We need a sprung drive wheel for our new warehouse AGV. The vehicle has two of them and steers by running them at different speeds. The rest of it stands on casters, so on a floor that isn't flat a rigidly mounted wheel loses its grip. I want one complete module that bolts up under the chassis, with its own drive and position feedback. The servo drive stays in the vehicle. We'd build 400 modules a year. It's a mid-range product: cost matters, but a module that fails in a customer's aisle costs us more.

The wheel is 180 mm in diameter, because chassis height and odometry are set for that. Each one carries 300 kg, call it 3000 N. Power is 1 kW from a 48 V battery, for 1.35 m/s, with 60 N m at the wheel all day and 180 N m for a second or two when pulling away. At full load the wheel has to follow the floor 5 mm up and 5 mm down and keep driving. With the power off it must hold 750 N at the floor, so a parked truck stays on a ramp.

The chassis has holes for four M8 screws on a 206 x 35 mm pattern, the long side along the travel. Keep the module within 260 mm along the travel, 260 mm along the axle and 310 mm high, and under 20 kg so two people can fit it. We need 15 mm of ground clearance on a new tyre. Floors are dusty and sometimes wet, so IP54. A service tech must be able to change a worn wheel, or take the motor off, with the module still on the vehicle and without taking the rest of the drive apart.

**Design reasoning**

**What the floor and the battery ask for**

At 1.35 m/s a 180 mm wheel turns at 143 rpm. The torque of 60 N m is a push of 667 N at the floor, and 180 N m is 2000 N. A bump raises the wheel load above 3000 N by an amount that the spring rate sets. So the structure has two cases: 3000 N with steady driving, and full bump with peak traction. The second sizes the guides.

**A vertical slide beside the wheel**

A trailing arm is the cheap suspension. In 260 mm of length it can be about 155 mm long with its pivot at axle height. Peak traction then adds or removes 2000 x 90 / 155 = 1160 N of wheel load, depending on direction. A vertical slide doesn't do that.

A slide straight above the tyre would put the load in line with the guides. But the strut needs 157 mm from the underside of its flange to the top of the mounting bar. With 180 mm of wheel, that is 337 mm, past the 310 even without a bracket and tyre clearance. So two struts stand beside the wheel, 180 mm apart, and a carrier block slides on them. The module is 307 mm high. The price is a tread that runs 60.5 mm off the rods' plane.

**Springs that still press at full droop**

Each strut has a 75 N/mm die spring, fitted at 74 mm from 88 mm free. Together they give 2 x 75 x 14 = 2100 N at rest, 3000 N after 6 mm and 3900 N at 12 mm, where the bump stop acts. The rated load therefore sits at mid-travel. A collar pinned to each rod holds the preload inside the strut, and rubber rings 3 mm thick cushion both ends. At full bump the spring is still 62 mm long, while its 9.5 turns of 5.8 mm wire close at about 55 mm. Springs of twice the rate would save four turns and 10 mm of preload, 33 mm of height in all, but 5 mm down they would press with only 1500 N. A self-locking nut on each rod sets the preload.

**Guiding an offset wheel**

The offset load tips the block with 3000 x 60.5 = 182 N m. Two bushes on each rod, 93 mm apart, take 980 N each. That is already about what a standard 20 mm ball bush is rated for, so I use greased PTFE-lined bronze bushes: 980 / (20 x 15) = 3.3 MPa. With a friction factor of 0.05 the four bushes drag with about 200 N. Putting both bushes in the upper housing would bring them to 48 mm apart and nearly double that, so the lower one sits in the block.

The rods hang from the bar as cantilevers. At full bump the bar is 270 mm above the floor. Each rod's neck sees 2000 x 270 / 2 = 270 N m from traction and 3900 x 60.5 / 2 = 118 N m from tipping, together 295 N m. On a 20 mm rod that is 375 MPa, and the block's yaw adds about 7%. Quenched and tempered 42CrMo4 yields near 750 MPa. A 16 mm rod would see about 730 MPa. But traction's share on the 20 mm rod, 344 MPa, reverses, and at a press fit or thread root this steel endures only about 250 MPa.

The rods are pressed 20 mm deep into the bar, 0.08 mm tight, and each is drawn home by an M10 screw. By estimate the fit alone presses the socket with 147 MPa and stretches its wall with about 200 MPa. Together that is past the 276 MPa at which 6061 yields, so the bar is 7075. Over the 19 mm that bear, peak traction at full bump takes 6 x 315,000 / (2 x 20 x 19²) = 131 MPa off at the lip. A fit 0.01 mm looser would open it, so the tolerance has to be worked out.

**21:1 inside the wheel**

A direct hub motor loses on torque. I use a 72 x 45 mm stator of 3.2 N m. Scaled by diameter squared times length to fill the rim, it would give about 17 N m, not 60. So a 3000 rpm motor drives through 21:1, and 3.2 x 21 at 90% efficiency is 60 N m. The 9.6 N m peak gives 181 N m.

One planetary stage of 21:1 with a 20-tooth sun needs a 400-tooth ring, which is 200 mm across even at module 0.5. Two stages do it: 6:1 with a fixed ring, then 3.5:1 with fixed planet pins and a turning ring. That ring is the wheel hub. The reducer is 85 mm long; beside the wheel it would bring the module to about 300 mm along the axle. Inside the wheel it gives 236 mm.

The second stage has module 1.25, because each planet passes 180 / 0.04375 / 3 = 1370 N to the ring at peak. The first stage passes 640 N per planet and has module 0.5, which leaves room for the cap's screws in the ring's rim.

Two 6816 bearings sit at 45 and 75 mm from the rods' plane, either side of the tread's middle, so they share the wheel load almost equally.

**A wheel that comes off over the cap**

The rim is S355 steel with a polyurethane tyre cast on. Its solid web bolts to a hub flange 4.5 mm from the tread's middle, so 3000 N tips the joint with only 14 N m. Eight M6 screws at 9 kN and a friction factor of 0.15 hold 10.8 kN; peak torque asks 180 / 0.0625 = 2.9 kN, and full bump with traction up to 4.4 kN more. The end cap is 96 mm across and the rim's bore is 112 mm, so the wheel slides off with the gears closed.

**Motor, brake and feedback**

The motor is 80 mm square on a standard servo flange. Its keyed shaft slides into the greased input shaft, and grooves along its corners let a driver reach the four flange screws. A 4 N m spring-applied brake holds 4 x 21 = 84 N m at the wheel. A magnet on the shaft's end faces an encoder board at the rear.

**How 400 a year are made**

At this volume I avoid casting tools. Block and bar are milled from aluminium. The block weighs about 2.2 kg; in steel it would be 6.3 kg and take the module past 20 kg. Shafts, hub, rim and end cap are turned. The external gears are hobbed, case-hardened and ground. The internal gears are broached, so their teeth run straight through and everything beyond them is bored wider. The motor's middle housing is an aluminium extrusion, because its section is constant. Stator, rotor, brake, bearings, seals, springs, nuts and pins are bought.

**Cables and sealing**

Three cables leave the top of the motor: power, encoder and brake. They cross no turning joint, and their loops take up the 12 mm of travel. Each ends in a keyed plug. Lip seals close the hub and motor shaft, O-rings the joints within the motor and the reducer and the flange between them, and flat gaskets the cable outlets. Wipers guard the rods.

**Assembly and service**

Reducer and motor are built as separate units. Shims under the end cap leave 0.05 to 0.15 mm of float at the outer wheel bearing. The struts go into the block, then springs, seats and nuts, and then the warmed bar is pressed on. Reducer, motor and wheel follow. In service the wheel is eight screws from outside, and the motor four from behind.

**Check against the brief**

- Wheel load 3000 N: met in static strength, about 400 of 750 MPa in the rods at worst. Running on the tread's inner edge loads the rim's thin skirt and is to be worked out and tested.
- Speed 1.35 m/s at 48 V: met, 3000 / 21 = 143 rpm. Power 1 kW: met at the motor's shaft, but losses come on top: can the battery give them?
- 60 N m steady: 60.5 N m if the gears reach 90%, so efficiency and motor heating are to be tested. If they fall short, the stator must be longer, for which 24 mm are left. The winding has no temperature sensor and relies on the drive's current limit, so it needs one before release.
- 180 N m peak: 181 N m at the same efficiency, with no reserve, so to be tested. At 3000 N it needs a grip of 0.67, so a wet floor will slip. 5 mm down, with 2250 N less 200 N of friction, it needs 2000 / 2050 = 0.98, so a dry one probably will too. The vehicle's drive must then hold the torque down to what the tread can grip: is a slower start on wet floors and in dips acceptable?
- Following 5 mm each way: met for travel, 6 mm, but not assured for driving on a wet floor. At 5 mm down the springs still press with 3000 - 2 x 75 x 5 = 2250 N, and after 200 N of friction steady driving needs a grip of about 0.33 there. With springs of 150 N/mm it would need about 0.5. The final rate depends on the tread's grip, to be measured on a wet floor: if that is below 0.33, the springs must be softer still, and only 3 mm of height are left for them. Under less than 2100 N the wheel stays on its lower stop and can't follow a dip, and the casters beside it may lift: how little does an empty vehicle put on each wheel? There is no damper, so ride is to be tested.
- Holding 750 N: met by the brake, 84 / 0.09 = 933 N. With the wheel 5 mm down the tread needs a grip of 750 / 2050 = 0.37, so a wet ramp stays open until grip is measured.
- Chassis pattern: met, four M8 threads on 206 x 35 mm.
- Envelope: met, 230 x 236 x 307 mm.
- Mass under 20 kg: met, about 18.3 kg by adding up the pieces.
- Ground clearance 15 mm: met, 18 mm under the carrier block.
- IP54: to be tested, above all at the flange between motor and reducer. An O-ring closes the play round the motor's pilot, where water could otherwise run in, but each motor change disturbs it, so it must be renewed then.
- Wheel and motor change: met, eight screws and four. The brake leaves with the motor, so chock the truck first.
- Life: not shown. For how many hours and pull-aways must gears, bearings and tyre be worked out?
- Cost: not costed.
- The rods' press fit under reversing traction is the joint I trust least. By the sum above it fails, so the rods must get thicker: 25 mm brings 344 MPa down to 176. Then it gets a fatigue test.

design.py (build123d, millimetres) builds the pieces and their assembly, and ends with product, the parts list, where each made piece names the folder of its shop programs. Its other words: bodies: what moves as one, the first standing still; joins: how the copies of a body hold; joints: a tree, each at 0 in the pose drawn; holds_by: the pair that keeps a setting, or hand, or load; stops: copies that meet at the end of a range; couples: gears, screws, belts and cables; followers: pushed along until they touch; springs: their two ends; cables: drawn only; order: each copy with the way it comes from, and how far; show: about six seconds of the product at work; stands: false if it is held, hung or bolted down; mounted: what a wall, door or bench holds; planet: wheels on a carrier; part_of: the larger machine; carries: the load of its use; yearly: how many are made in a year; spec: the ratings, loads, sizes and flows of such a product; drives: what moves each axis. Part 1 of 3:

FILE: design.py
import functools
import math

from build123d import *

# Sprung AGV drive wheel: x is travel, y the axle (motor toward -y), z up.
# A name that ends in _Y is a station along the axle from the guide rods' plane, _Z a height over the floor,
# and _S a station back from the motor's mounting face. Half sections are (diameter, station, chamfer).

# Fits and screws
SLIP, RUN, REGISTER, PILOT = 0.02, 0.03, 0.07, 0.12  # play on the diameter
TIGHT, PRESS, DRIVE, HEAVY, FORCE, SHRINK = 0.01, 0.02, 0.03, 0.06, 0.08, 0.1  # interference
EDGE, LEAD = 0.3, 0.5
PITCH = {2.5: 0.45, 3: 0.5, 4: 0.7, 5: 0.8, 6: 1.0, 8: 1.25, 10: 1.5}
CORE = {2.5: 2.05, 3: 2.5, 4: 3.3, 5: 4.2, 6: 5.0, 8: 6.8, 10: 8.5}
CLEAR = {2.5: 2.7, 3: 3.4, 4: 4.5, 5: 5.5, 6: 6.6, 8: 9, 10: 11}
COUNTERBORE = {3: (6, 3.3), 5: (9.5, 5.5), 6: (10.5, 6.5)}
COUNTERSINK = {10: 22.4}

# Wheel
TYRE_D, TYRE_W, TYRE_SHOULDER = 180, 65, 6
TREAD_GROOVES, TREAD_ANGLE, TREAD_DEPTH = 60, 30, 0.8
AXLE_Z = TYRE_D / 2
WHEEL_FACE_Y = 93
RIM_Y = WHEEL_FACE_Y - TYRE_W
RIM_D = 150
RIM_WEB, RIM_BORE, RIM_ROOT = 28, 138, 1.5  # the solid web reaches in to the hub's flange, which stands under the tread's middle
RIM_MOUTH_D, RIM_MOUTH_L = 142, 5  # clears the axle's standing flange
WHEEL_SCREWS, WHEEL_CIRCLE = 8, 125

# Carrier block
BLOCK_L, BLOCK_T, BLOCK_H = 226, 50, 144
CROWN_L, SHOULDER_DROP = 126, 12
SIDE_DROP, BELLY_ANGLE, BELLY_R, HIP_R, BLOCK_EDGE = 37, 29, 60, 8, 0.8
OPENING_D, OPENING_SQUARE, OPENING_R = 106, 84, 6.5
MOUNT_SCREWS, MOUNT_CIRCLE, MOUNT_BORE, MOUNT_EDGE = 6, 124, (11, 10), 0.8
LIFT_PITCH = 94
LIFT_THREAD, FLANGE_SINK = 16, 5
SHOULDER_Z = AXLE_Z + BLOCK_H / 2 - SHOULDER_DROP

# Struts and top bar
ROD_PITCH, ROD_D = 180, 20
ROD_THREAD, ROD_RAMP = (22, 1.5), 4  # the thread stands on a raised band, so that its root is no thinner than the rod
CHROME, ROD_WAY, FOOT_HEXAGON, FOOT_PILOT = 0.015, 21, (10, 10), (10.2, 14)
BAR_L, BAR_W, BAR_T, BAR_CORNER, BAR_EDGE, BAR_TOP_Z = 230, 50, 25, 5, 0.6, 307
SOCKET_L, SOCKET_HOLE, ROD_TOP_THREAD = 20, 14, 13.5
CHASSIS_HOLES = (206, 35)  # four M8 for the vehicle's frame
BUSH_SQUARE, BUSH_ROUND, BUSH_FLANGE = 42, 54, 8
BUSH_D, BUSH_L, BUSH_CIRCLE, BUSH_SINK, BUSH_PILOT, BUSH_THREAD = 32, 60, 43, (9, 5.4), 7, 15
# Each rod runs in two greased ISO 3547 bushes, as far apart as the block allows, because they carry the offset wheel's tipping moment.
LINER_D, LINER_L, WIPER, WIPER_LAND = 23, 15, (20, 26, 4), 1
SPRING_D, SPRING_BORE, SPRING_L, SPRING_WIRE, SPRING_COILS, SPRING_END = 50, 30, 74, 5.8, 8, 0.75
SPRING_FREE, SPRING_RATE, TRAVEL = 88, 75, 12  # 2100 N at rest, the rated 3000 N at half travel, 3900 N at the bump stop
SEAT_D, SEAT_T = 52, 4
SEAT_PILOT = 4
NUT_FLATS, NUT_H, NUT_CROWN = 32, 22, 4  # DIN 985
STOP_D, STOP_T, STOP_PIN, BUFFER_T = 30, 12, (6, 28), 3
SPRING_Z = SHOULDER_Z + BUSH_FLANGE
SEAT_Z = SPRING_Z + SPRING_L
BAR_Z = BAR_TOP_Z - BAR_T
BUSH_Z = SPRING_Z - BUSH_L
STOP_Z = BUSH_Z - BUFFER_T - STOP_T
BORE_FLOOR_Z = STOP_Z - TRAVEL - BUFFER_T
UPPER_WIPER_Z = SPRING_Z + BUSH_PILOT - WIPER[2]
UPPER_LINER_Z, LOWER_LINER_Z = UPPER_WIPER_Z - LINER_L, BORE_FLOOR_Z - LINER_L
LOWER_WIPER_Z = LOWER_LINER_Z - WIPER_LAND
ROD_Z = LOWER_WIPER_Z - WIPER[2] - 2
ROD_L = BAR_Z + SOCKET_L - ROD_Z
PRELOAD = (-3, SPRING_FREE - SPRING_L)  # the nut's settings, from the most that the spring bears up to its free length
NUT_WAY = (PRELOAD[0], BAR_Z - SEAT_Z - SEAT_T - NUT_H)  # it can be backed off as far as the bar
ROD_BAND = (SEAT_Z + SEAT_T + PRELOAD[0] - ROD_Z, SEAT_Z + SEAT_T + NUT_H + PRELOAD[1] - ROD_Z)
SHANK_D, SHANK_L = ROD_D - SLIP - 2 * CHROME, ROD_BAND[0] - ROD_RAMP
SOCKET_D = ROD_D - FORCE
STOP_PIN_AT = STOP_Z + STOP_T / 2 - ROD_Z

# Gear stages: module, teeth of sun, planet and ring, backlash of each wheel
PRESSURE_ANGLE = 20
M1, SUN1, PLANET1, RING1, BACKLASH1 = 0.5, 20, 40, 100, 0.04
M2, SUN2, PLANET2, RING2, BACKLASH2 = 1.25, 20, 25, 70, 0.06
PLANETS = 3
ORBIT1, ORBIT2 = M1 * (SUN1 + PLANET1) / 2, M2 * (SUN2 + PLANET2) / 2
PIN2_ANGLE, PILLAR_ANGLE, DOWEL_ANGLE = 0, 60, 90
RATIO1, RATIO2 = 1 + RING1 / SUN1, RING2 / SUN2

# Bearings 6816, 6804, 6806, 6004 and 6002 and DIN 3760 seals (bore, outside, width)
MAIN, MIDDLE, INPUT, FRONT, REAR = (80, 100, 10), (20, 32, 7), (30, 42, 7), (20, 42, 12), (15, 32, 9)
HUB_SEAL, SHAFT_SEAL = (85, 100, 7), (20, 30, 5)
# Snap rings SB 32, SB 42, SW 30 and SW 17, which have no lugs to meet what turns beside them (seat, groove, thickness, groove width, depth)
MIDDLE_CLIP, INPUT_CLIP = (32, 33, 1.2, 1.3, 2.1), (42, 43.2, 1.5, 1.6, 2.3)
SHAFT_CLIP, BRAKE_CLIP = (30, 29, 1.5, 1.6, 2.3), (17, 16.4, 1.2, 1.3, 1.75)
MIDDLE_SEAT, INPUT_SEAT, FRONT_SEAT, REAR_SEAT = (size[0] + TIGHT for size in (MIDDLE, INPUT, FRONT, REAR))
MIDDLE_BORE, INPUT_BORE = MIDDLE[1] - TIGHT, INPUT[1] - TIGHT
MAIN_SEAT, MAIN_BORE = MAIN[0] - SLIP, MAIN[1] - PRESS  # the wheel bearings' standing rings slide on (g6), their turning rings are pressed (N6)

# Reducer
FLANGE_D, FLANGE_T, HUB_D, CAP_D = 138, 11, 112, 96
CAP_SCREWS, CAP_CIRCLE, DOWEL_D, DOWEL_L, DOWEL_VENT = 12, 58, 4, 24, 3
AXLE_Y = BLOCK_T / 2 - FLANGE_SINK
HUB_Y = AXLE_Y + FLANGE_T + 1
HUB_FACE_Y, CAP_FACE_Y, CAP_T = WHEEL_FACE_Y + 1, WHEEL_FACE_Y + 12, 10
HUB_FLANGE_Y, HUB_FLANGE_D, HUB_FLANGE_T, HUB_SHOULDER_D = WHEEL_FACE_Y - RIM_WEB, RIM_BORE - 1, 9, 95
INNER_BEARING_Y = HUB_Y + HUB_SEAL[2] + 1
WEB_Y = INNER_BEARING_Y + MAIN[2] + 1
PILLAR_H, PILLAR_D, PILLAR_CIRCLE, PILLAR_THREAD, WINDOW_D, AXLE_BORE = 18, 79, 64, 14, 36, 34
PIN2_D, PIN2_L, PIN2_DEPTH, NEEDLE2, WASHER2 = 10, 40, 11, (13, 13), (24, 1)
PIN1_D, PIN1_L, NEEDLE1, WASHER1 = 8, 22, (12, 10), (14, 0.5)
PLANET2_BORE, PLANET1_BORE = NEEDLE2[0] + SLIP, NEEDLE1[0] - TIGHT  # F6 as the raceway of a needle cage, N6 as the seat of a drawn cup
END_PLAY = 0.15
PLANET2_W = PILLAR_H - 2 * (WASHER2[1] + END_PLAY)
END_PLATE_Y, END_PLATE_T, DOWEL_DEPTH, CAP_THREAD = WEB_Y + PILLAR_H, 14, 5, 10
LUG_D, LUG_H = 74, 1.5  # the pillars' lugs, which centre the end plate
OUTER_BEARING_Y = MIDDLE_BEARING_Y = END_PLATE_Y + 1
SPACER_D, SPACER_L = 23.5, 3
SHIM_T, SHIM_SET, END_FLOAT = 1, (0.3, 0.4, 0.5, 0.6, 0.8, 1), 0.05  # the middle of a pack of 0.6 to 1.6, picked for each unit
CAP_Y = OUTER_BEARING_Y + MAIN[2] + SHIM_T + END_FLOAT
RING_Y, RING_D, RING_W = END_PLATE_Y + END_PLATE_T, 70, 16
PLATE_RING, CAP_CORD, CAP_GLAND = (53, 2), 1, (1.6, 1.3)  # O-rings, squeezed 20%; the cap has one round each screw and dowel
CARRIER_D, CARRIER_T, CARRIER_ROOM, CHEEK_T, CHEEK_BORE, HEXAGON, SUN_BORE = 43, 6, 44.5, 3, 14, 17, 12
CARRIER_Y = MIDDLE_BEARING_Y + MIDDLE[2] + SPACER_L
CHEEK_Y = CARRIER_Y + PIN1_L - CHEEK_T
CAP_FLOOR_Y = CHEEK_Y + CHEEK_T + 0.5
PLANET1_W = PIN1_L - CARRIER_T - CHEEK_T - 2 * (WASHER1[1] + END_PLAY)
SUN2_Y, SUN2_W = WEB_Y + 0.5, PILLAR_H - 1
SUN1_Y, SUN1_W = CARRIER_Y + CARRIER_T, CHEEK_Y - CARRIER_Y - CARRIER_T

# Motor plate and input shaft
MOTOR_Y = 4
PLATE_D, PLATE_CIRCLE, PLATE_SCREWS = OPENING_D - 0.5, 93, 4
PLATE_SPIGOT, PLATE_SPIGOT_L, PLATE_BORE = 56, 15, 46
INPUT_Y, INPUT_BEARING_Y = MOTOR_Y + 4, AXLE_Y + 4
COUPLING_D, COUPLING_BORE_L, COUPLING_L, CHIP_ROOM, QUILL_D, NECK_D, NECK_L = 33, 33, 38, (25, 3), 11, 8.5, 10

# Motor: the standard 80 servo flange, with pilot 70 x 3, four holes on a 90 circle, and shaft 19 x 35 with a DIN 6885 key
FRAME, FRAME_R, PILOT_D, PILOT_L, MOTOR_CIRCLE, SHAFT_D, SHAFT_L = 80, 5, 70, 3, 90, 19, 35
KEY, BRAKE_KEY = (6, 25, 3.5, 2.8), (5, 10, 3, 2.3)  # width, length, depth in the shaft and in the hub
KEY_S = -SHAFT_L + 4 + KEY[1] / 2
GROOVE_AT, GROOVE_R, RIB_CHAMFER = 26, 5.8, 2.5
MOTOR_FLANGE_T, HOUSING_S, BRAKE_HOUSING_S, COVER_S, MOTOR_L = 8, 16, 86, 116, 135
TIE_AT, COVER_SCREW_AT, COVER_SEAT_S, NOTCH_R, COVER_EDGE = (-35, 21), (-21, 35), 127, 4.2, 0.8
TIE_L, TIE_THREAD, TIE_HEAD_ROOM, COVER_THREAD = 110, 13, 6, 11
FRONT_BEARING_S = SHAFT_SEAL[2] + 2
STATOR_D, STATOR_BORE, STATOR_L, STATOR_S, SLOTS, TOOTH_W, YOKE_D, END_TURN = 72, 41, 45, 26, 12, 6, 63, 6
STATOR_SEAT = STATOR_D - SHRINK
ROTOR_D, ROTOR_CORE, ROTOR_BORE, POLES = 40, 34, 22, 10
HOUSING_BORE, BRAKE_ROOM, BRAKE_SPIGOT = 70, 66, 2.5
BRAKE_D, BRAKE_S, BRAKE_L, BRAKE_CIRCLE, BRAKE_BORE, BRAKE_HUB_L = 64, 81, 24, 56, 17, 11
BRAKE_PLATE_T, BRAKE_DISC_T, ARMATURE_T, BRAKE_GAP, BRAKE_COIL = 2.5, 4, 3.5, 0.15, (40, 50, 10)
BRAKE_PASSAGE, BRAKE_SPLINE = REAR[1] + 1, (18, 3)  # the brake goes on and comes off over the rear bearing
BRAKE_SPLINE_L, BRAKE_PLATE_BORE = 8, 38  # the splines pass through the end plate and stop short of the pressure plate
BRAKE_ANGLE, BRAKE_THREAD, BRAKE_LEAD_D, BRAKE_REGISTER = 30, 9, 5, 4
BRAKE_HUB_S, BRAKE_BACK_S, WAVE_T = BRAKE_S - 2, BRAKE_S + BRAKE_L, 1.5
REAR_BEARING_S = BRAKE_BACK_S + 1  # clear of the brake, so that the wave washer presses through the balls
FRAME_CORD, FRAME_GLAND = 1, (3, 0.8)  # O-rings at the motor's three joints and its flange, squeezed 20%
COVER_BORE, COVER_SPIGOT, COVER_WALL = 62, 2, 2.5
STANDOFF_H, STANDOFF_THREAD, BOARD_D, BOARD_T, BOARD_CIRCLE = 6, 7, 56, 1.6, 42
BOARD_S = COVER_S + COVER_SPIGOT + STANDOFF_H
MAGNET, HOLDER_D, HOLDER_L, HOLDER_SHANK = (6, 2.5), 10, 5, (6, 6)
BOX, BOX_S, BOX_SCREWS, BOX_R = (40, 38, 16), 66, (32, 30), 4
LID, LID_S, LID_SCREWS, LID_R = (34, 24, 10), 123, (27, 12), 3
LID_SCREWS_S = 125.5  # also the middle of the lid's room, which lies wholly over the encoder cover
BOX_ROOM, LID_ROOM, BOX_THREAD, LID_THREAD = (25, 32, 14.5, 3.2), (21, 14, 8.5, 2.1), 5, 7  # width, length, height, corner
BOX_SEAT, LID_SEAT, COVER_ROUND = 14.9, 8.9, 1
GASKET_T, GASKET_GAP = 1, 0.8  # as cut, and as squeezed
PHASE_HOLE, SIGNAL_WINDOW = (11, 77.5), (18, 11, 3.2)  # diameter and station; the window lets the board's plugs through
POWER_CABLE, ENCODER_CABLE, BRAKE_CABLE, PLUG_BOOT = 10, 6, 4.5, 10
POWER_NOTCH, SIGNAL_NOTCH = (13, 13, 6), (15, 7.5, 3.2)  # width, height, corner
ELBOW_D, ELBOW_R, ELBOW_BOOT, ELBOW_RISE = 12.5, 9, 12, 20
LID_EXITS = (-3.2, 4)
SLEEVE_SQUEEZE, SLEEVE_FLANGE, SLEEVE_LIP, GROMMET_BARB = 0.4, 1.5, 0.9, (1, 1.5)
PHASE_WIRE, SPLICE, SPLICE_S = 3.2, (5.6, 10), 61

LOW = (Align.CENTER, Align.CENTER, Align.MIN)
HIGH = (Align.CENTER, Align.CENTER, Align.MAX)


def polar(radius, angle):
    return radius * math.cos(math.radians(angle)), radius * math.sin(math.radians(angle))


def circle_of(diameter, count, start=0):
    return [polar(diameter / 2, start + 360 * k / count) for k in range(count)]


def grid_of(dx, dy, y=0):
    return [(sx * dx / 2, y + sy * dy / 2) for sx, sy in ((1, 1), (-1, 1), (-1, -1), (1, -1))]


def pinwheel(x, y):
    return [(x, y), (-y, x), (-x, -y), (y, -x)]


def section(corners, origin=0):
    """A closed half section as (radius, z) points, z from origin, with its chamfers cut."""
    plain = [Vector(c[0] / 2, c[1] - origin) for c in corners]
    points = []
    for k, corner in enumerate(corners):
        ways = (plain[k - 1], plain[(k + 1) % len(plain)])
        points += [plain[k] + (w - plain[k]).normalized() * corner[2] for w in ways] if len(corner) > 2 else [plain[k]]
    return [(round(p.X, 4), round(p.Y, 4)) for p in points]


def tube_section(bore, outside, length, edge=EDGE):
    return section([(bore, 0, edge), (outside, 0, edge), (outside, length, edge), (bore, length, edge)])


def sketch_of(points):
    with BuildSketch(Plane.XZ) as half:
        Polygon(*points, align=None)
    return half.sketch


def ring(inside, outside, height):
    with BuildPart() as plain:
        with BuildSketch():
            Circle(outside / 2)
            Circle(inside / 2, mode=Mode.SUBTRACT)
        extrude(amount=height)
    return plain.part


def rounded_outline(corners):
    """A face from (x, y, radius) corners."""
    with BuildSketch() as outline:
        Polygon(*[c[:2] for c in corners], align=None)
        for x, y, radius in corners:
            if radius:
                fillet(outline.vertices().sort_by_distance((x, y, 0))[0], radius)
    return outline.sketch


def bore(diameter, depth):
    """A hole down from each current location."""
    Cylinder(diameter / 2, depth, align=HIGH, mode=Mode.SUBTRACT)


def drilled_depth(size, thread):
    return thread + 2 * PITCH[size]


def tapped(size, thread, drilled=None):
    bore(size, thread)
    bore(CORE[size], drilled or drilled_depth(size, thread))


def counterbored(size, depth):
    bore(*COUNTERBORE[size])
    bore(CLEAR[size], depth)


def tooth_flank(module, teeth, tip, root, thinner):
    """(radius, half angle) points of one involute flank, from root to tip."""
    pitch = module * teeth / 2
    base = pitch * math.cos(math.radians(PRESSURE_ANGLE))
    involute = lambda r: math.sqrt((r / base) ** 2 - 1) - math.acos(base / r)
    half = lambda r: math.degrees((math.pi * module / 2 - thinner) / (2 * pitch) + involute(pitch) - involute(r))
    start = max(base, root)
    flank = [(r, half(r)) for r in (start, start + 0.45 * (tip - start), tip)]
    return [(root, flank[0][1])] + flank if start > root + 0.01 else flank


def toothed(flank, teeth):
    """The face of a wheel with one tooth on +x."""
    up, down = ([polar(r, side * a) for r, a in flank] for side in (-1, 1))
    with BuildLine() as tooth:
        for points in (up, down):
            ThreePointArc(*points[-3:])
            if len(points) > 3:
                Line(*points[:2])
        ThreePointArc(up[-1], (flank[-1][0], 0), down[-1])
        ThreePointArc(down[0], polar(flank[0][0], 180 / teeth), polar(flank[0][0], 360 / teeth - flank[0][1]))
    return Face(Wire([edge.rotate(Axis.Z, 360 * k / teeth) for k in range(teeth) for edge in tooth.edges()]))


def spur_gaps(module, teeth, backlash):
    """What a hob takes out of a spur wheel's blank."""
    pitch = module * teeth / 2
    with BuildSketch() as gaps:
        Circle(pitch + 2 * module)
        add(toothed(tooth_flank(module, teeth, pitch + 1.1 * module, pitch - 1.25 * module, backlash), teeth), mode=Mode.SUBTRACT)
    return gaps.sketch


def ring_flank(module, teeth, backlash):
    """The flank of a gap in an internal gear."""
    pitch = module * teeth / 2
    return tooth_flank(module, teeth, pitch + 1.25 * module, pitch - 1.05 * module, -backlash)


def tip_d(module, teeth):
    return module * (teeth + 2)


def ring_tip_d(module, teeth):
    return module * (teeth - 2)


# ---------------------------------------------------------------- suspension

BAR_OUTLINE = [(x, y, 0) for sx, sy in ((1, 1), (-1, 1), (-1, -1), (1, -1))
               for x, y in [(sx * BAR_L / 2, sy * (BAR_W / 2 - BAR_CORNER)), (sx * (BAR_L / 2 - BAR_CORNER), sy * BAR_W / 2)][::sx * sy]]
RODS = [(-ROD_PITCH / 2, 0), (ROD_PITCH / 2, 0)]
LIFT_HOLES = [(-LIFT_PITCH / 2, 0), (LIFT_PITCH / 2, 0)]


def make_top_bar():
    with BuildPart() as bar:
        extrude(rounded_outline(BAR_OUTLINE), BAR_T, dir=(0, 0, 1))
        chamfer(bar.edges().group_by(Axis.Z)[0] + bar.edges().group_by(Axis.Z)[-1], BAR_EDGE)
        with Locations((0, 0, BAR_T)):
            with Locations(*RODS):
                CounterSinkHole(SOCKET_HOLE / 2, COUNTERSINK[10] / 2, counter_sink_angle=90)
            with Locations(*LIFT_HOLES):
                bore(CLEAR[8], BAR_T)
            with Locations(*grid_of(*CHASSIS_HOLES)):
                bore(8, BAR_T)
        with Locations((0, 0, SOCKET_L)), Locations(*RODS):
            bore(SOCKET_D, SOCKET_L)  # the rods are pressed in, and a screw draws each against the socket's floor
    return bar.part


ROD_SECTION = section([
    (0, 0), (SHANK_D - 1, 0), (SHANK_D, 1.5), (SHANK_D, SHANK_L), (ROD_THREAD[0], ROD_BAND[0]), (ROD_THREAD[0], ROD_BAND[1]),
    (ROD_D, ROD_BAND[1] + ROD_RAMP), (ROD_D, ROD_L - 1), (ROD_D - 0.6, ROD_L), (0, ROD_L)])


def make_guide_rod():
    """Solid and without a step where it leaves the bar, because it bends most there. A key in its foot holds it while the nut is run on."""
    with BuildPart() as rod:
        revolve(sketch_of(ROD_SECTION), Axis.Z)
        with Locations((0, 0, ROD_L)):
            CounterSinkHole(5, SOCKET_HOLE / 2, ROD_TOP_THREAD, counter_sink_angle=90)
            tapped(10, ROD_TOP_THREAD)
        with Locations(Location((0, 0, STOP_PIN_AT), (90, 0, 0))):
            Cylinder(STOP_PIN[0] / 2, ROD_D, mode=Mode.SUBTRACT)
        Cylinder(FOOT_PILOT[0] / 2, FOOT_PILOT[1], align=LOW, mode=Mode.SUBTRACT)
        with BuildSketch():
            RegularPolygon(FOOT_HEXAGON[0] / 2, 6, major_radius=False)
        extrude(amount=FOOT_HEXAGON[1], mode=Mode.SUBTRACT)
    return rod.part


SEAT_SECTION = section([
    (ROD_THREAD[0] + 0.5, -SEAT_PILOT, EDGE), (SPRING_BORE - 0.5, -SEAT_PILOT, 1), (SPRING_BORE - 0.5, 0),
    (SEAT_D, 0, LEAD), (SEAT_D, SEAT_T, LEAD), (ROD_THREAD[0] + 0.5, SEAT_T, EDGE)])


def make_spring_seat():
    with BuildPart() as seat:
        revolve(sketch_of(SEAT_SECTION), Axis.Z)
    return seat.part


STOP_SECTION = tube_section(ROD_D + RUN, STOP_D, STOP_T, LEAD)


def make_stop_collar():
    with BuildPart() as collar:
        revolve(sketch_of(STOP_SECTION), Axis.Z)
        with Locations(Location((0, 0, STOP_T / 2), (90, 0, 0))):
            Cylinder(STOP_PIN[0] / 2, STOP_D + 2, mode=Mode.SUBTRACT)
    return collar.part


BUFFER_BORE = ROD_D + 0.5


def make_buffer():
    return ring(BUFFER_BORE, STOP_D, BUFFER_T)


BELLY_X = BLOCK_L / 2 - (BLOCK_H / 2 - SIDE_DROP) / math.tan(math.radians(BELLY_ANGLE))
BLOCK_SIDE = [(BELLY_X, -BLOCK_H / 2, BELLY_R), (BLOCK_L / 2, -SIDE_DROP, HIP_R), (BLOCK_L / 2, BLOCK_H / 2 - SHOULDER_DROP, 0),
              (CROWN_L / 2, BLOCK_H / 2 - SHOULDER_DROP, 0), (CROWN_L / 2, BLOCK_H / 2, 0)]
BLOCK_OUTLINE = BLOCK_SIDE + [(-x, z, r) for x, z, r in BLOCK_SIDE[::-1]]
BUSH_HOLES = [(x + dx, dy) for x, _ in RODS for dx, dy in circle_of(BUSH_CIRCLE, 4, 45)]


def make_carrier_block():
    """Its origin is on the axle, in the rods' plane."""
    motor_side, wheel_side = Plane.XZ.offset(BLOCK_T / 2), Location((0, BLOCK_T / 2, 0), (-90, 0, 0))
    with BuildPart() as block:
        with BuildSketch(Plane.XZ):
            add(rounded_outline(BLOCK_OUTLINE))
        extrude(amount=BLOCK_T / 2, both=True)
        chamfer(block.edges().group_by(Axis.Y)[0] + block.edges().group_by(Axis.Y)[-1], BLOCK_EDGE)
        with BuildSketch(motor_side):
            Circle(OPENING_D / 2)
            RectangleRounded(OPENING_SQUARE, OPENING_SQUARE, OPENING_R)
        extrude(amount=-BLOCK_T, mode=Mode.SUBTRACT)
        with Locations(motor_side), Locations(*circle_of(MOUNT_CIRCLE, MOUNT_SCREWS)):
            CounterSinkHole(MOUNT_BORE[0] / 2, MOUNT_BORE[0] / 2 + MOUNT_EDGE, MOUNT_BORE[1], counter_sink_angle=90)
            bore(CLEAR[6], BLOCK_T)
        with Locations(wheel_side):
            bore(FLANGE_D, FLANGE_SINK)  # the reducer's pilot
        with Locations((0, 0, SHOULDER_Z - AXLE_Z)):
            with Locations(*RODS):  # the stop collar's chamber and the lower bush's seat
                bore(BUSH_D, SHOULDER_Z - BORE_FLOOR_Z)
                bore(LINER_D, SHOULDER_Z - LOWER_LINER_Z)
                bore(ROD_WAY, BLOCK_H)
            with Locations(*BUSH_HOLES):
                tapped(5, BUSH_THREAD)
        with Locations((0, 0, BLOCK_H / 2)), Locations(*LIFT_HOLES):
            tapped(8, LIFT_THREAD)
        with Locations((0, 0, LOWER_WIPER_Z - AXLE_Z)), Locations(*RODS):
            bore(WIPER[1], BLOCK_H / 2)
    return block.part


BUSH_SECTION = section([
    (ROD_WAY, BUSH_Z), (BUSH_D - RUN, BUSH_Z, LEAD), (BUSH_D - RUN, SHOULDER_Z), (BUSH_ROUND, SHOULDER_Z, EDGE), (BUSH_ROUND, SPRING_Z, EDGE),
    (SPRING_BORE - 0.5, SPRING_Z), (SPRING_BORE - 0.5, SPRING_Z + BUSH_PILOT, LEAD), (WIPER[1], SPRING_Z + BUSH_PILOT, EDGE), (WIPER[1], UPPER_WIPER_Z),
    (LINER_D, UPPER_WIPER_Z, LEAD), (LINER_D, UPPER_LINER_Z), (ROD_WAY, UPPER_LINER_Z)], SHOULDER_Z)


def make_bush_housing():
    with BuildPart() as housing:
        revolve(sketch_of(BUSH_SECTION), Axis.Z)
        Box(BUSH_SQUARE, BUSH_SQUARE, 2 * BUSH_L, mode=Mode.INTERSECT)
        with Locations((0, 0, BUSH_FLANGE)), PolarLocations(BUSH_CIRCLE / 2, 4, 45):
            bore(*BUSH_SINK)
            bore(CLEAR[5], BUSH_FLANGE)
    return housing.part


def make_guide_bush():
    return ring(ROD_D + RUN, LINER_D + HEAVY, LINER_L)


def make_wiper():
    """Its back on z = 0, its lip toward +z."""
    rod, outside, wide = WIPER
    with BuildPart() as wiper:
        revolve(sketch_of(section([(rod + 1.5, 0), (outside + SHRINK, 0, EDGE), (outside + SHRINK, wide), (outside - 2, wide), (outside - 2.5, wide / 2),
                                   (rod + 0.8, wide), (rod - 0.2, wide), (rod - 0.2, wide - 0.6), (rod + 1.5, wide / 3)])), Axis.Z)
    return wiper.part


def make_die_spring():
    """Flat wire, right hand, with closed and ground ends, at its fitted length."""
    mean, wide = (SPRING_D + SPRING_BORE) / 4, (SPRING_D - SPRING_BORE) / 2 - 0.1
    closed, z, turned = SPRING_WIRE + 0.6, -SPRING_WIRE / 4, 0
    opened = (SPRING_L - 2 * z - 2 * SPRING_END * closed) / SPRING_COILS
    with BuildPart() as spring:
        for turns, pitch in [(SPRING_END, closed), *[(1, opened)] * SPRING_COILS, (SPRING_END, closed)]:
            with BuildPart(mode=Mode.PRIVATE) as coil:
                with BuildLine():
                    Helix(pitch, turns * pitch, mean, center=(0, 0, z))
                with BuildSketch(Plane.XZ), Locations((mean, z)):
                    RectangleRounded(wide, SPRING_WIRE, 1.5)
                sweep(is_frenet=True)
                if pitch == closed:
                    split(bisect_by=Plane.XY.offset(SPRING_L if turned else 0), keep=Keep.BOTTOM if turned else Keep.TOP)
            add(coil.part, rotation=(0, 0, 360 * turned))
            z, turned = z + turns * pitch, turned + turns
    return spring.part


def make_lock_nut():
    corners = NUT_FLATS / math.cos(math.pi / 6)
    with BuildPart() as nut:
        with BuildSketch():
            RegularPolygon(NUT_FLATS / 2, 6, major_radius=False)
        extrude(amount=NUT_H - NUT_CROWN)
        revolve(sketch_of(section([(0, 0), (NUT_FLATS - 1, 0), (corners + 0.2, 1.5), (corners + 0.2, NUT_H - NUT_CROWN - 1.5),
                                   (NUT_FLATS - 1, NUT_H - NUT_CROWN), (0, NUT_H - NUT_CROWN)])), Axis.Z, mode=Mode.INTERSECT)
        Cylinder(NUT_FLATS / 2 - 0.5, NUT_H, align=LOW)
        fillet(nut.edges().group_by(Axis.Z)[-1], NUT_CROWN - 1)
        Cylinder(ROD_THREAD[0] / 2, NUT_H, align=LOW, mode=Mode.SUBTRACT)
    return nut.part


# ---------------------------------------------------------------- wheel

RIM_SECTION = section([
    (RIM_MOUTH_D, RIM_Y, 1), (RIM_D, RIM_Y), (RIM_D, WHEEL_FACE_Y), (HUB_D, WHEEL_FACE_Y, LEAD), (HUB_D, HUB_FLANGE_Y, LEAD),
    (RIM_BORE, HUB_FLANGE_Y), (RIM_BORE, RIM_Y + RIM_MOUTH_L, 1), (RIM_MOUTH_D, RIM_Y + RIM_MOUTH_L)], RIM_Y)


def make_rim():
    with BuildPart() as rim:
        revolve(sketch_of(RIM_SECTION), Axis.Z)
        fillet(rim.edges().filter_by(GeomType.CIRCLE).sort_by_distance((RIM_BORE / 2, 0, TYRE_W - RIM_WEB))[0], RIM_ROOT)
        with Locations((0, 0, TYRE_W)), PolarLocations(WHEEL_CIRCLE / 2, WHEEL_SCREWS):
            counterbored(6, RIM_WEB)
    return rim.part


def tread_groove():
    """One vee groove across the tread, on the arc that follows the tread at the groove's angle."""
    arc = TYRE_D / 2 / math.sin(math.radians(TREAD_ANGLE)) ** 2
    half = math.degrees(TYRE_W / 2 / math.cos(math.radians(TREAD_ANGLE)) / arc)
    with BuildPart() as groove:
        with BuildSketch(Plane.XZ.rotated((0, 0, -half))):
            Polygon((arc - TREAD_DEPTH, 0), (arc + TREAD_DEPTH, -2 * TREAD_DEPTH), (arc + TREAD_DEPTH, 2 * TREAD_DEPTH), align=None)
        revolve(axis=Axis.Z, revolution_arc=2 * half)
    return Pos(TYRE_D / 2 - arc, 0, 0) * groove.part


@functools.cache
def make_tyre():  # polyurethane of 92 Shore A, cast on the rim
    groove = tread_groove()
    with BuildPart() as tyre:
        with BuildSketch(Plane.XZ) as half:
            with Locations((RIM_D / 2, 0)):
                Rectangle((TYRE_D - RIM_D) / 2, TYRE_W, align=Align.MIN)
            fillet(half.vertices().group_by(Axis.X)[-1], TYRE_SHOULDER)
        revolve(axis=Axis.Z)
        for hand in (1, -1):
            with Locations((0, 0, TYRE_W / 2)), PolarLocations(0, TREAD_GROOVES, 1):
                add(groove, rotation=(hand * (90 - TREAD_ANGLE), 0, 0), mode=Mode.SUBTRACT)
    return tyre.part


# ---------------------------------------------------------------- reducer

HUB_TEETH_Y = (WEB_Y + WASHER2[1], END_PLATE_Y - WASHER2[1])
HUB_SECTION = section([
    (MAIN_BORE, HUB_Y, 1), (HUB_D - PILOT, HUB_Y, LEAD), (HUB_D - PILOT, HUB_FLANGE_Y - HUB_FLANGE_T), (HUB_FLANGE_D, HUB_FLANGE_Y - HUB_FLANGE_T, LEAD),
    (HUB_FLANGE_D, HUB_FLANGE_Y, RIM_ROOT), (HUB_D - PILOT, HUB_FLANGE_Y), (HUB_D - PILOT, HUB_FACE_Y, LEAD), (MAIN_BORE, HUB_FACE_Y, LEAD),
    (MAIN_BORE, OUTER_BEARING_Y), (HUB_SHOULDER_D, OUTER_BEARING_Y), (HUB_SHOULDER_D, HUB_TEETH_Y[1]), (ring_tip_d(M2, RING2), HUB_TEETH_Y[1], EDGE),
    (ring_tip_d(M2, RING2), HUB_TEETH_Y[0], EDGE), (HUB_SHOULDER_D, HUB_TEETH_Y[0]), (HUB_SHOULDER_D, INNER_BEARING_Y + MAIN[2]),
    (MAIN_BORE, INNER_BEARING_Y + MAIN[2])], HUB_Y)


def make_ring_hub():
    with BuildPart() as hub:
        revolve(sketch_of(HUB_SECTION), Axis.Z)
        extrude(toothed(ring_flank(M2, RING2, BACKLASH2), RING2), HUB_FACE_Y - HUB_Y, dir=(0, 0, 1), mode=Mode.SUBTRACT)
        with Locations((0, 0, HUB_FLANGE_Y - HUB_Y)), PolarLocations(WHEEL_CIRCLE / 2, WHEEL_SCREWS):
            bore(6, HUB_FLANGE_T)
    return hub.part


PINS2 = circle_of(2 * ORBIT2, PLANETS, PIN2_ANGLE)
PILLAR_HOLES = circle_of(PILLAR_CIRCLE, PLANETS, PILLAR_ANGLE)
AXLE_SECTION = section([
    (PLATE_SPIGOT, AXLE_Y, 1), (FLANGE_D - PILOT, AXLE_Y, LEAD), (FLANGE_D - PILOT, AXLE_Y + FLANGE_T, LEAD), (HUB_SEAL[0], AXLE_Y + FLANGE_T),
    (HUB_SEAL[0], INNER_BEARING_Y, LEAD), (MAIN_SEAT, INNER_BEARING_Y), (MAIN_SEAT, WEB_Y - 0.5), (PILLAR_D, WEB_Y),
    (PILLAR_D, END_PLATE_Y + LUG_H, LEAD), (LUG_D, END_PLATE_Y + LUG_H, EDGE), (LUG_D, END_PLATE_Y), (AXLE_BORE, END_PLATE_Y, EDGE),
    (AXLE_BORE, AXLE_Y + PLATE_SPIGOT_L + 1, EDGE), (PLATE_SPIGOT, AXLE_Y + PLATE_SPIGOT_L + 1)], AXLE_Y)


def make_axle_body():
    with BuildPart() as axle:
        revolve(sketch_of(AXLE_SECTION), Axis.Z)
        with Locations((0, 0, WEB_Y - AXLE_Y)), Locations(*PINS2):
            Cylinder(WINDOW_D / 2, PILLAR_H + LUG_H, align=LOW, mode=Mode.SUBTRACT)
        with Locations((0, 0, END_PLATE_Y - AXLE_Y)):
            with Locations(*PINS2):
                bore(PIN2_D - DRIVE, PILLAR_H + PIN2_DEPTH)
                bore(PIN2_D - 0.2, PILLAR_H + PIN2_DEPTH + 0.6)
            with Locations(*PILLAR_HOLES):
                tapped(6, PILLAR_THREAD)
        with Locations((0, 0, FLANGE_T)):
            with PolarLocations(MOUNT_CIRCLE / 2, MOUNT_SCREWS):
                bore(6, FLANGE_T)
            with PolarLocations(PLATE_CIRCLE / 2, PLATE_SCREWS):
                bore(5, FLANGE_T)
    return axle.part


CAP_HOLES = circle_of(CAP_CIRCLE, CAP_SCREWS, 180 / CAP_SCREWS)
DOWEL_HOLES = circle_of(CAP_CIRCLE, 2, DOWEL_ANGLE)
END_PLATE_SECTION = section([
    (MIDDLE[1] - 3, END_PLATE_Y), (LUG_D - SLIP, END_PLATE_Y, EDGE), (LUG_D - SLIP, END_PLATE_Y + LUG_H + 0.2), (MAIN_SEAT, END_PLATE_Y + LUG_H + 0.2, EDGE),
    (MAIN_SEAT, RING_Y, LEAD), (CARRIER_ROOM, RING_Y, EDGE),
    (CARRIER_ROOM, CARRIER_Y - 0.5), (MIDDLE_BORE, CARRIER_Y - 0.5, EDGE), (MIDDLE_BORE, MIDDLE_BEARING_Y), (MIDDLE[1] - 3, MIDDLE_BEARING_Y)], END_PLATE_Y)


def make_end_plate():
    with BuildPart() as plate:
        revolve(sketch_of(END_PLATE_SECTION), Axis.Z)
        with Locations((0, 0, MIDDLE_BEARING_Y + MIDDLE[2] + MIDDLE_CLIP[3] - END_PLATE_Y)):
            bore(MIDDLE_CLIP[1], MIDDLE_CLIP[3])
        with Locations((0, 0, END_PLATE_T)):
            with Locations(*PINS2):
                bore(PIN2_D, END_PLATE_T)
            with Locations(*PILLAR_HOLES):
                counterbored(6, END_PLATE_T)
            with Locations(*CAP_HOLES):
                tapped(3, CAP_THREAD)
            with Locations(*DOWEL_HOLES):
                bore(DOWEL_D, DOWEL_DEPTH)
                bore(DOWEL_D - 0.2, DOWEL_DEPTH + 0.6)
    return plate.part


PLANET2_SECTION = tube_section(PLANET2_BORE, tip_d(M2, PLANET2), PLANET2_W)
PLANET1_SECTION = tube_section(PLANET1_BORE, tip_d(M1, PLANET1), PLANET1_W)


def make_second_planet():
    with BuildPart() as planet:
        revolve(sketch_of(PLANET2_SECTION), Axis.Z)
        extrude(spur_gaps(M2, PLANET2, BACKLASH2), PLANET2_W, dir=(0, 0, 1), mode=Mode.SUBTRACT)
    return planet.part


def make_first_planet():
    with BuildPart() as planet:
        revolve(sketch_of(PLANET1_SECTION), Axis.Z)
        extrude(spur_gaps(M1, PLANET1, BACKLASH1), PLANET1_W, dir=(0, 0, 1), mode=Mode.SUBTRACT)
    return planet.part


SUN_COLLAR = M2 * (SUN2 - 2.5) - 0.375
SUN2_SECTION = section([
    (SUN_BORE, SUN2_Y, LEAD), (tip_d(M2, SUN2), SUN2_Y, LEAD), (tip_d(M2, SUN2), SUN2_Y + SUN2_W, EDGE), (SUN_COLLAR, SUN2_Y + SUN2_W),
    (SUN_COLLAR, MIDDLE_BEARING_Y), (MIDDLE_SEAT, MIDDLE_BEARING_Y), (MIDDLE_SEAT, SUN1_Y - 1.7), (HEXAGON - 0.6, SUN1_Y), (SUN_BORE, SUN1_Y, EDGE)], SUN2_Y)
HEXAGON_Y = CARRIER_Y - 0.5


def make_second_sun():
    with BuildPart() as sun:
        revolve(sketch_of(SUN2_SECTION), Axis.Z)
        extrude(spur_gaps(M2, SUN2, BACKLASH2), SUN2_W, dir=(0, 0, 1), mode=Mode.SUBTRACT)
        with BuildSketch(Plane.XY.offset(HEXAGON_Y - SUN2_Y)):
            Circle(MIDDLE[0])
            RegularPolygon((HEXAGON + HEAVY) / 2, 6, major_radius=False, rotation=30, mode=Mode.SUBTRACT)
        extrude(amount=SUN1_Y - HEXAGON_Y, mode=Mode.SUBTRACT)
    return sun.part


SPACER_SECTION = tube_section(MIDDLE[0] + 0.1, SPACER_D, SPACER_L)


def make_spacer():
    with BuildPart() as spacer:
        revolve(sketch_of(SPACER_SECTION), Axis.Z)
    return spacer.part


PINS1 = circle_of(2 * ORBIT1, PLANETS)
CARRIER_SECTION = tube_section(HEXAGON - 0.2, CARRIER_D, CARRIER_T)
CHEEK_SECTION = tube_section(CHEEK_BORE, CARRIER_D, CHEEK_T)


def make_first_carrier():
    with BuildPart() as carrier:
        revolve(sketch_of(CARRIER_SECTION), Axis.Z)
        with BuildSketch():
            RegularPolygon(HEXAGON / 2, 6, major_radius=False, rotation=30)
            with Locations(*PINS1):
                Circle((PIN1_D - DRIVE) / 2)
        extrude(amount=CARRIER_T, mode=Mode.SUBTRACT)
    return carrier.part


def make_carrier_cheek():
    with BuildPart() as cheek:
        revolve(sketch_of(CHEEK_SECTION), Axis.Z)
        with Locations((0, 0, CHEEK_T)), Locations(*PINS1):
            bore(PIN1_D - DRIVE, CHEEK_T)
    return cheek.part


RING_SECTION = section([(ring_tip_d(M1, RING1), 0, EDGE), (RING_D - PILOT, 0, LEAD), (RING_D - PILOT, RING_W, LEAD), (ring_tip_d(M1, RING1), RING_W, EDGE)])


def make_fixed_ring():
    with BuildPart() as gear:
        revolve(sketch_of(RING_SECTION), Axis.Z)
        with BuildSketch():
            add(toothed(ring_flank(M1, RING1, BACKLASH1), RING1))
            with Locations(*CAP_HOLES):
                Circle(CLEAR[3] / 2)
            with Locations(*DOWEL_HOLES):
                Circle(DOWEL_D / 2)
        extrude(amount=RING_W, mode=Mode.SUBTRACT)
    return gear.part


CAP_SEAT_Y = RING_Y + RING_W
CAP_DOWEL_DEPTH = DOWEL_L - DOWEL_DEPTH - RING_W + 0.5
CAP_SEALED = [(3, CAP_HOLES), (DOWEL_D, DOWEL_HOLES)]
CAP_SECTION = section([
    (MAIN[0] + 0.2, CAP_Y), (HUB_SEAL[0], CAP_Y, LEAD), (HUB_SEAL[0], CAP_FACE_Y - CAP_T), (CAP_D, CAP_FACE_Y - CAP_T, LEAD),
    (CAP_D, CAP_FACE_Y, 1), (0, CAP_FACE_Y), (0, CAP_FLOOR_Y), (CARRIER_ROOM, CAP_FLOOR_Y),
    (CARRIER_ROOM, CAP_SEAT_Y, EDGE), (RING_D, CAP_SEAT_Y), (RING_D, RING_Y + 0.5, LEAD), (MAIN[0] + 0.2, RING_Y + 0.5)], CAP_Y)


def make_end_cap():
    with BuildPart() as cap:
        revolve(sketch_of(CAP_SECTION), Axis.Z)
        with Locations((0, 0, CAP_FACE_Y - CAP_Y)):
            with Locations(*CAP_HOLES):
                counterbored(3, CAP_FACE_Y - CAP_SEAT_Y)
            with Locations(*DOWEL_HOLES):
                bore(DOWEL_VENT, CAP_FACE_Y - CAP_SEAT_Y)
        with Locations((0, 0, CAP_SEAT_Y - CAP_Y)):  # seats of the dowels and O-rings
            with Locations(*DOWEL_HOLES):
                Cylinder(DOWEL_D / 2, CAP_DOWEL_DEPTH, align=LOW, mode=Mode.SUBTRACT)
                Cylinder((DOWEL_D - 0.2) / 2, CAP_DOWEL_DEPTH + 0.6, align=LOW, mode=Mode.SUBTRACT)
            for size, holes in CAP_SEALED:
                with Locations(*holes):
                    Cylinder((size + CAP_GLAND[0]) / 2, CAP_GLAND[1], align=LOW, mode=Mode.SUBTRACT)
    return cap.part


SHIM = (MAIN[0] + 0.3, HUB_SEAL[0])


def make_shim():
    return ring(*SHIM, SHIM_T)


PLATE_GROOVE = (PLATE_SPIGOT - 1.6 * PLATE_RING[1], 2.65, AXLE_Y + 6)  # diameter, width, station
PLATE_SECTION = section([
    (PILOT_D, MOTOR_Y, LEAD), (PLATE_D, MOTOR_Y, LEAD), (PLATE_D, AXLE_Y, LEAD), (PLATE_SPIGOT - REGISTER, AXLE_Y),
    (PLATE_SPIGOT - REGISTER, AXLE_Y + PLATE_SPIGOT_L, 1), (INPUT_BORE, AXLE_Y + PLATE_SPIGOT_L, LEAD), (INPUT_BORE, INPUT_BEARING_Y),
    (INPUT[1] - 4, INPUT_BEARING_Y), (INPUT[1] - 4, INPUT_BEARING_Y - 1.5), (PLATE_BORE, INPUT_BEARING_Y - 1.5),
    (PLATE_BORE, MOTOR_Y + PILOT_L + 0.5, EDGE), (PILOT_D, MOTOR_Y + PILOT_L + 0.5)], MOTOR_Y)
MOTOR_HOLES = circle_of(MOTOR_CIRCLE, 4, 45)


def make_motor_plate():
    thick = AXLE_Y - MOTOR_Y
    with BuildPart() as plate:
        revolve(sketch_of(PLATE_SECTION), Axis.Z)
        frame_gland(PILOT_D)
        with Locations((0, 0, PLATE_GROOVE[2] - MOTOR_Y)):
            add(ring(PLATE_GROOVE[0], PLATE_SPIGOT, PLATE_GROOVE[1]), mode=Mode.SUBTRACT)
        with Locations((0, 0, INPUT_BEARING_Y + INPUT[2] + INPUT_CLIP[3] - MOTOR_Y)):
            bore(INPUT_CLIP[1], INPUT_CLIP[3])
        with Locations(Rot(180, 0, 0)):
            with Locations(*MOTOR_HOLES):
                bore(6, thick)
            with PolarLocations(PLATE_CIRCLE / 2, PLATE_SCREWS):
                counterbored(5, thick)
    return plate.part


INPUT_SECTION = section([
    (SHAFT_D, INPUT_Y, 1), (COUPLING_D, INPUT_Y, LEAD), (COUPLING_D, INPUT_BEARING_Y, EDGE),
    (INPUT_SEAT, INPUT_BEARING_Y), (INPUT_SEAT, INPUT_Y + COUPLING_L, 1), (QUILL_D, INPUT_Y + COUPLING_L, 1),
    (QUILL_D, SUN1_Y - NECK_L - 3), (NECK_D, SUN1_Y - NECK_L), (NECK_D, SUN1_Y - 3), (tip_d(M1, SUN1), SUN1_Y),
    (tip_d(M1, SUN1), SUN1_Y + SUN1_W, LEAD), (0, SUN1_Y + SUN1_W), (0, INPUT_Y + COUPLING_BORE_L), (SHAFT_D, INPUT_Y + COUPLING_BORE_L)], INPUT_Y)


def make_input_shaft():
    """The motor's keyed shaft slides into its greased bore, so the motor comes off at any angle of its braked rotor."""
    with BuildPart() as shaft:
        revolve(sketch_of(INPUT_SECTION), Axis.Z)
        with BuildSketch(Plane.XY.offset(SUN1_Y - 3 - INPUT_Y)):
            add(spur_gaps(M1, SUN1, BACKLASH1))
        extrude(amount=SUN1_W + 3, mode=Mode.SUBTRACT)
        with Locations((0, 0, INPUT_BEARING_Y + INPUT[2] - INPUT_Y)):
            add(ring(SHAFT_CLIP[1], COUPLING_D, SHAFT_CLIP[3]), mode=Mode.SUBTRACT)
        with Locations((0, 0, COUPLING_BORE_L)):
            bore(*CHIP_ROOM)
        Box(SHAFT_D / 2 + KEY[3], KEY[0], COUPLING_BORE_L, align=(Align.MAX, Align.CENTER, Align.MIN), mode=Mode.SUBTRACT)
    return shaft.part


# ---------------------------------------------------------------- motor: z runs back from its mounting face, y is up

FRAME_CORNER = [(FRAME / 2, GROOVE_AT - RIB_CHAMFER, 0), (FRAME / 2 - RIB_CHAMFER, GROOVE_AT, 0), (GROOVE_AT, GROOVE_AT, GROOVE_R),
                (GROOVE_AT, FRAME / 2 - RIB_CHAMFER, 0), (GROOVE_AT - RIB_CHAMFER, FRAME / 2, 0)]

FRAME_OUTLINE = [(*pinwheel(x, y)[k], r) for k in range(4) for x, y, r in FRAME_CORNER]
TIE_HOLES, COVER_HOLES = pinwheel(*TIE_AT), pinwheel(*COVER_SCREW_AT)
BRAKE_HOLES, BOARD_HOLES = circle_of(BRAKE_CIRCLE, 3, BRAKE_ANGLE), circle_of(BOARD_CIRCLE, 3, BRAKE_ANGLE)
SHIELD_END_S = FRONT_BEARING_S + FRONT[2]
SHIELD_BORES = [(SHAFT_SEAL[1], -PILOT_L, SHAFT_SEAL[2]), (SHAFT_SEAL[1] - 4, SHAFT_SEAL[2], FRONT_BEARING_S - 1),
                (FRONT[1] - 6, FRONT_BEARING_S - 1, FRONT_BEARING_S), (FRONT[1], FRONT_BEARING_S, SHIELD_END_S)]


def on_top(station):
    """A place on the motor's top face, z up and y toward the motor's front."""
    return Location((0, FRAME / 2, station), (-90, 0, 0))


def frame_gland(diameter):
    """An O-ring's recess at the mouth of a bore, up from each current location."""
    Cylinder((diameter + FRAME_GLAND[0]) / 2, FRAME_GLAND[1], align=LOW, mode=Mode.SUBTRACT)


def make_front_shield():
    with BuildPart() as shield:
        with BuildSketch():
            RectangleRounded(FRAME, FRAME, FRAME_R)
        extrude(amount=MOTOR_FLANGE_T)
        extrude(rounded_outline(FRAME_OUTLINE), HOUSING_S, dir=(0, 0, 1))
        Cylinder((PILOT_D - REGISTER) / 2, PILOT_L, align=HIGH)
        Cylinder((STATOR_SEAT - REGISTER) / 2, SHIELD_END_S, align=LOW)
        for diameter, start, end in SHIELD_BORES:
            with Locations((0, 0, end)):
                bore(diameter, end - start)
        with Locations((0, 0, HOUSING_S)):
            with Locations(*MOTOR_HOLES):
                bore(CLEAR[6], HOUSING_S)
            with Locations(*TIE_HOLES):
                tapped(4, TIE_THREAD, HOUSING_S)
    return shield.part


HOUSING_L = BRAKE_HOUSING_S - HOUSING_S
STATOR_SEAT_L = STATOR_S + STATOR_L - HOUSING_S


def make_motor_housing():
    with BuildPart() as housing:
        with BuildSketch():
            add(rounded_outline(FRAME_OUTLINE))
            Circle(HOUSING_BORE / 2, mode=Mode.SUBTRACT)
            with Locations(*TIE_HOLES):
                Circle(CLEAR[4] / 2, mode=Mode.SUBTRACT)
        extrude(amount=HOUSING_L)
        Cylinder(STATOR_SEAT / 2, STATOR_SEAT_L, align=LOW, mode=Mode.SUBTRACT)
        frame_gland(STATOR_SEAT)
        with Locations((0, 0, HOUSING_L - FRAME_GLAND[1])):
            frame_gland(HOUSING_BORE)
        with Locations(on_top(PHASE_HOLE[1] - HOUSING_S)):
            bore(PHASE_HOLE[0], FRAME / 4)
        with Locations(on_top(BOX_S - HOUSING_S)), Locations(*grid_of(*BOX_SCREWS)):
            tapped(3, BOX_THREAD, BOX_THREAD + 0.8)
    return housing.part


BRAKE_HOUSING_L = COVER_S - BRAKE_HOUSING_S
BRAKE_LEAD_AT = (0, 26)
BRAKE_HOUSING_BORES = [(BRAKE_ROOM, BRAKE_BACK_S - BRAKE_REGISTER), (BRAKE_D + REGISTER, BRAKE_BACK_S),
                       (REAR[1], REAR_BEARING_S + REAR[2] + WAVE_T), (REAR[1] - 8, COVER_S + COVER_SPIGOT)]  # diameter, station of its floor


def make_brake_housing():
    with BuildPart() as housing:
        extrude(rounded_outline(FRAME_OUTLINE), BRAKE_HOUSING_L, dir=(0, 0, 1))
        Cylinder((HOUSING_BORE - REGISTER) / 2, BRAKE_SPIGOT, align=HIGH)
        Cylinder((COVER_BORE - PILOT) / 2, BRAKE_HOUSING_L + COVER_SPIGOT, align=LOW)
        for diameter, floor in BRAKE_HOUSING_BORES:
            with Locations((0, 0, floor - BRAKE_HOUSING_S)):
                bore(diameter, MOTOR_L)
        with Locations((0, 0, BRAKE_HOUSING_L)):
            with Locations(*TIE_HOLES):
                bore(CLEAR[4], BRAKE_HOUSING_L)
            with Locations(*COVER_HOLES):
                tapped(3, COVER_THREAD)
        with Locations((0, 0, BRAKE_HOUSING_L + COVER_SPIGOT)):
            with Locations(*BOARD_HOLES):
                tapped(2.5, STANDOFF_THREAD)
            with Locations(BRAKE_LEAD_AT):
                bore(BRAKE_LEAD_D, BRAKE_HOUSING_L)
            with Locations(*BRAKE_HOLES):
                bore(CLEAR[3], BRAKE_HOUSING_L)
    return housing.part


COVER_L = MOTOR_L - COVER_S


def corner_notches(at):
    """Room for four screw heads, each open to the nearest side and to the corner groove."""
    x, y = at
    out = Vector(math.copysign(1, x), math.copysign(1, y))
    with BuildSketch() as notch:
        with Locations(Vector(x, y) + out * (10 - NOTCH_R)):
            RectangleRounded(20, 20, NOTCH_R)
    with BuildSketch() as notches:
        with PolarLocations(0, 4):
            add(notch.sketch)
    return notches.sketch


def make_encoder_cover():
    with BuildPart() as cover:
        extrude(rounded_outline(FRAME_OUTLINE), COVER_L, dir=(0, 0, 1))
        chamfer(cover.edges().group_by(Axis.Z)[-1], COVER_EDGE)
        extrude(corner_notches(TIE_AT), TIE_HEAD_ROOM, dir=(0, 0, 1), mode=Mode.SUBTRACT)
        with BuildSketch(Plane.XY.offset(COVER_SEAT_S - COVER_S)):
            add(corner_notches(COVER_SCREW_AT))
        extrude(amount=COVER_L, mode=Mode.SUBTRACT)
        Cylinder(COVER_BORE / 2, COVER_L - COVER_WALL, align=LOW, mode=Mode.SUBTRACT)
        frame_gland(COVER_BORE)
        with Locations((0, 0, COVER_L)), Locations(*COVER_HOLES):
            bore(CLEAR[3], COVER_L)
        with BuildSketch(on_top(LID_SCREWS_S - COVER_S)):
            RectangleRounded(*SIGNAL_WINDOW)
        extrude(amount=-FRAME / 4, mode=Mode.SUBTRACT)
        with Locations(on_top(LID_SCREWS_S - COVER_S)), Locations(*grid_of(*LID_SCREWS)):
            tapped(3, LID_THREAD)
    return cover.part


def rectangle(width, height, radius=0, at=(0, 0)):
    """As (x, y, radius) corners."""
    return [(at[0] + x, at[1] + y, radius) for x, y in grid_of(width, height)]


def arch(notch, grow=0):
    """The corners of a notch that is open toward y = 0."""
    half, height, radius = notch[0] / 2 + grow, notch[1] + grow, notch[2] + grow
    return [(half, 0, 0), (half, height, radius), (-half, height, radius), (-half, 0, 0)]


LID_MIDDLE = LID_S - LID_SCREWS_S
BOX_HOLES, LID_HOLES = grid_of(*BOX_SCREWS), grid_of(*LID_SCREWS, LID_MIDDLE)
BOX_OUTLINE, LID_OUTLINE = rectangle(*BOX[:2], BOX_R), rectangle(*LID[:2], LID_R)
BOX_INSIDE, LID_INSIDE = rectangle(*BOX_ROOM[:2], BOX_ROOM[3]), rectangle(*LID_ROOM[:2], LID_ROOM[3], (0, LID_MIDDLE))
BOX_WALL, LID_WALL = (BOX[1] - BOX_ROOM[1]) / 2, (LID[1] - LID_ROOM[1]) / 2 - LID_MIDDLE
# The gaskets' openings leave a ledge under the sleeves, and the lid's keeps the wires off the window's edge.
BOX_OPENING = rectangle(BOX_ROOM[0], BOX_ROOM[1] - SLEEVE_FLANGE, BOX_ROOM[3], (0, -SLEEVE_FLANGE / 2))
LID_OPENING = rectangle(SIGNAL_WINDOW[0] - 1, SIGNAL_WINDOW[1] - 1, SIGNAL_WINDOW[2], (0, LID_MIDDLE))


def outlet_cover(size, outline, inside, room, holes, seat, notch):
    """A hollow cover, open below, with a sunk seat for a screw near each corner and a notch for the cable sleeve in its front wall."""
    with BuildPart() as cover:
        extrude(rounded_outline(outline), size[2], dir=(0, 0, 1))
        fillet(cover.edges().group_by(Axis.Z)[-1], COVER_ROUND)
        extrude(rounded_outline(inside), room[2], dir=(0, 0, 1), mode=Mode.SUBTRACT)
        with Locations((0, 0, size[2])), Locations(*holes):
            bore(COUNTERBORE[3][0], size[2] - seat)
            bore(CLEAR[3], size[2])
        extrude(Plane.XZ * rounded_outline(arch(notch)), size[1], dir=(0, 1, 0), mode=Mode.SUBTRACT)
    return cover.part


def make_power_box():
    return outlet_cover(BOX, BOX_OUTLINE, BOX_INSIDE, BOX_ROOM, BOX_HOLES, BOX_SEAT, POWER_NOTCH)


def make_signal_lid():
    return outlet_cover(LID, LID_OUTLINE, LID_INSIDE, LID_ROOM, LID_HOLES, LID_SEAT, SIGNAL_NOTCH)


def gasket(outline, opening, holes):
    with BuildPart() as sheet:
        with BuildSketch():
            add(rounded_outline(outline))
            add(rounded_outline(opening), mode=Mode.SUBTRACT)
            with Locations(*holes):
                Circle(CLEAR[3] / 2, mode=Mode.SUBTRACT)
        extrude(amount=GASKET_T)
    return sheet.part


def make_box_gasket():
    return gasket(BOX_OUTLINE, BOX_OPENING, BOX_HOLES)


def make_lid_gasket():
    return gasket(LID_OUTLINE, LID_OPENING, LID_HOLES)


ROTOR_SEAT, BRAKE_SEAT = ROTOR_BORE + DRIVE, BRAKE_BORE - SLIP
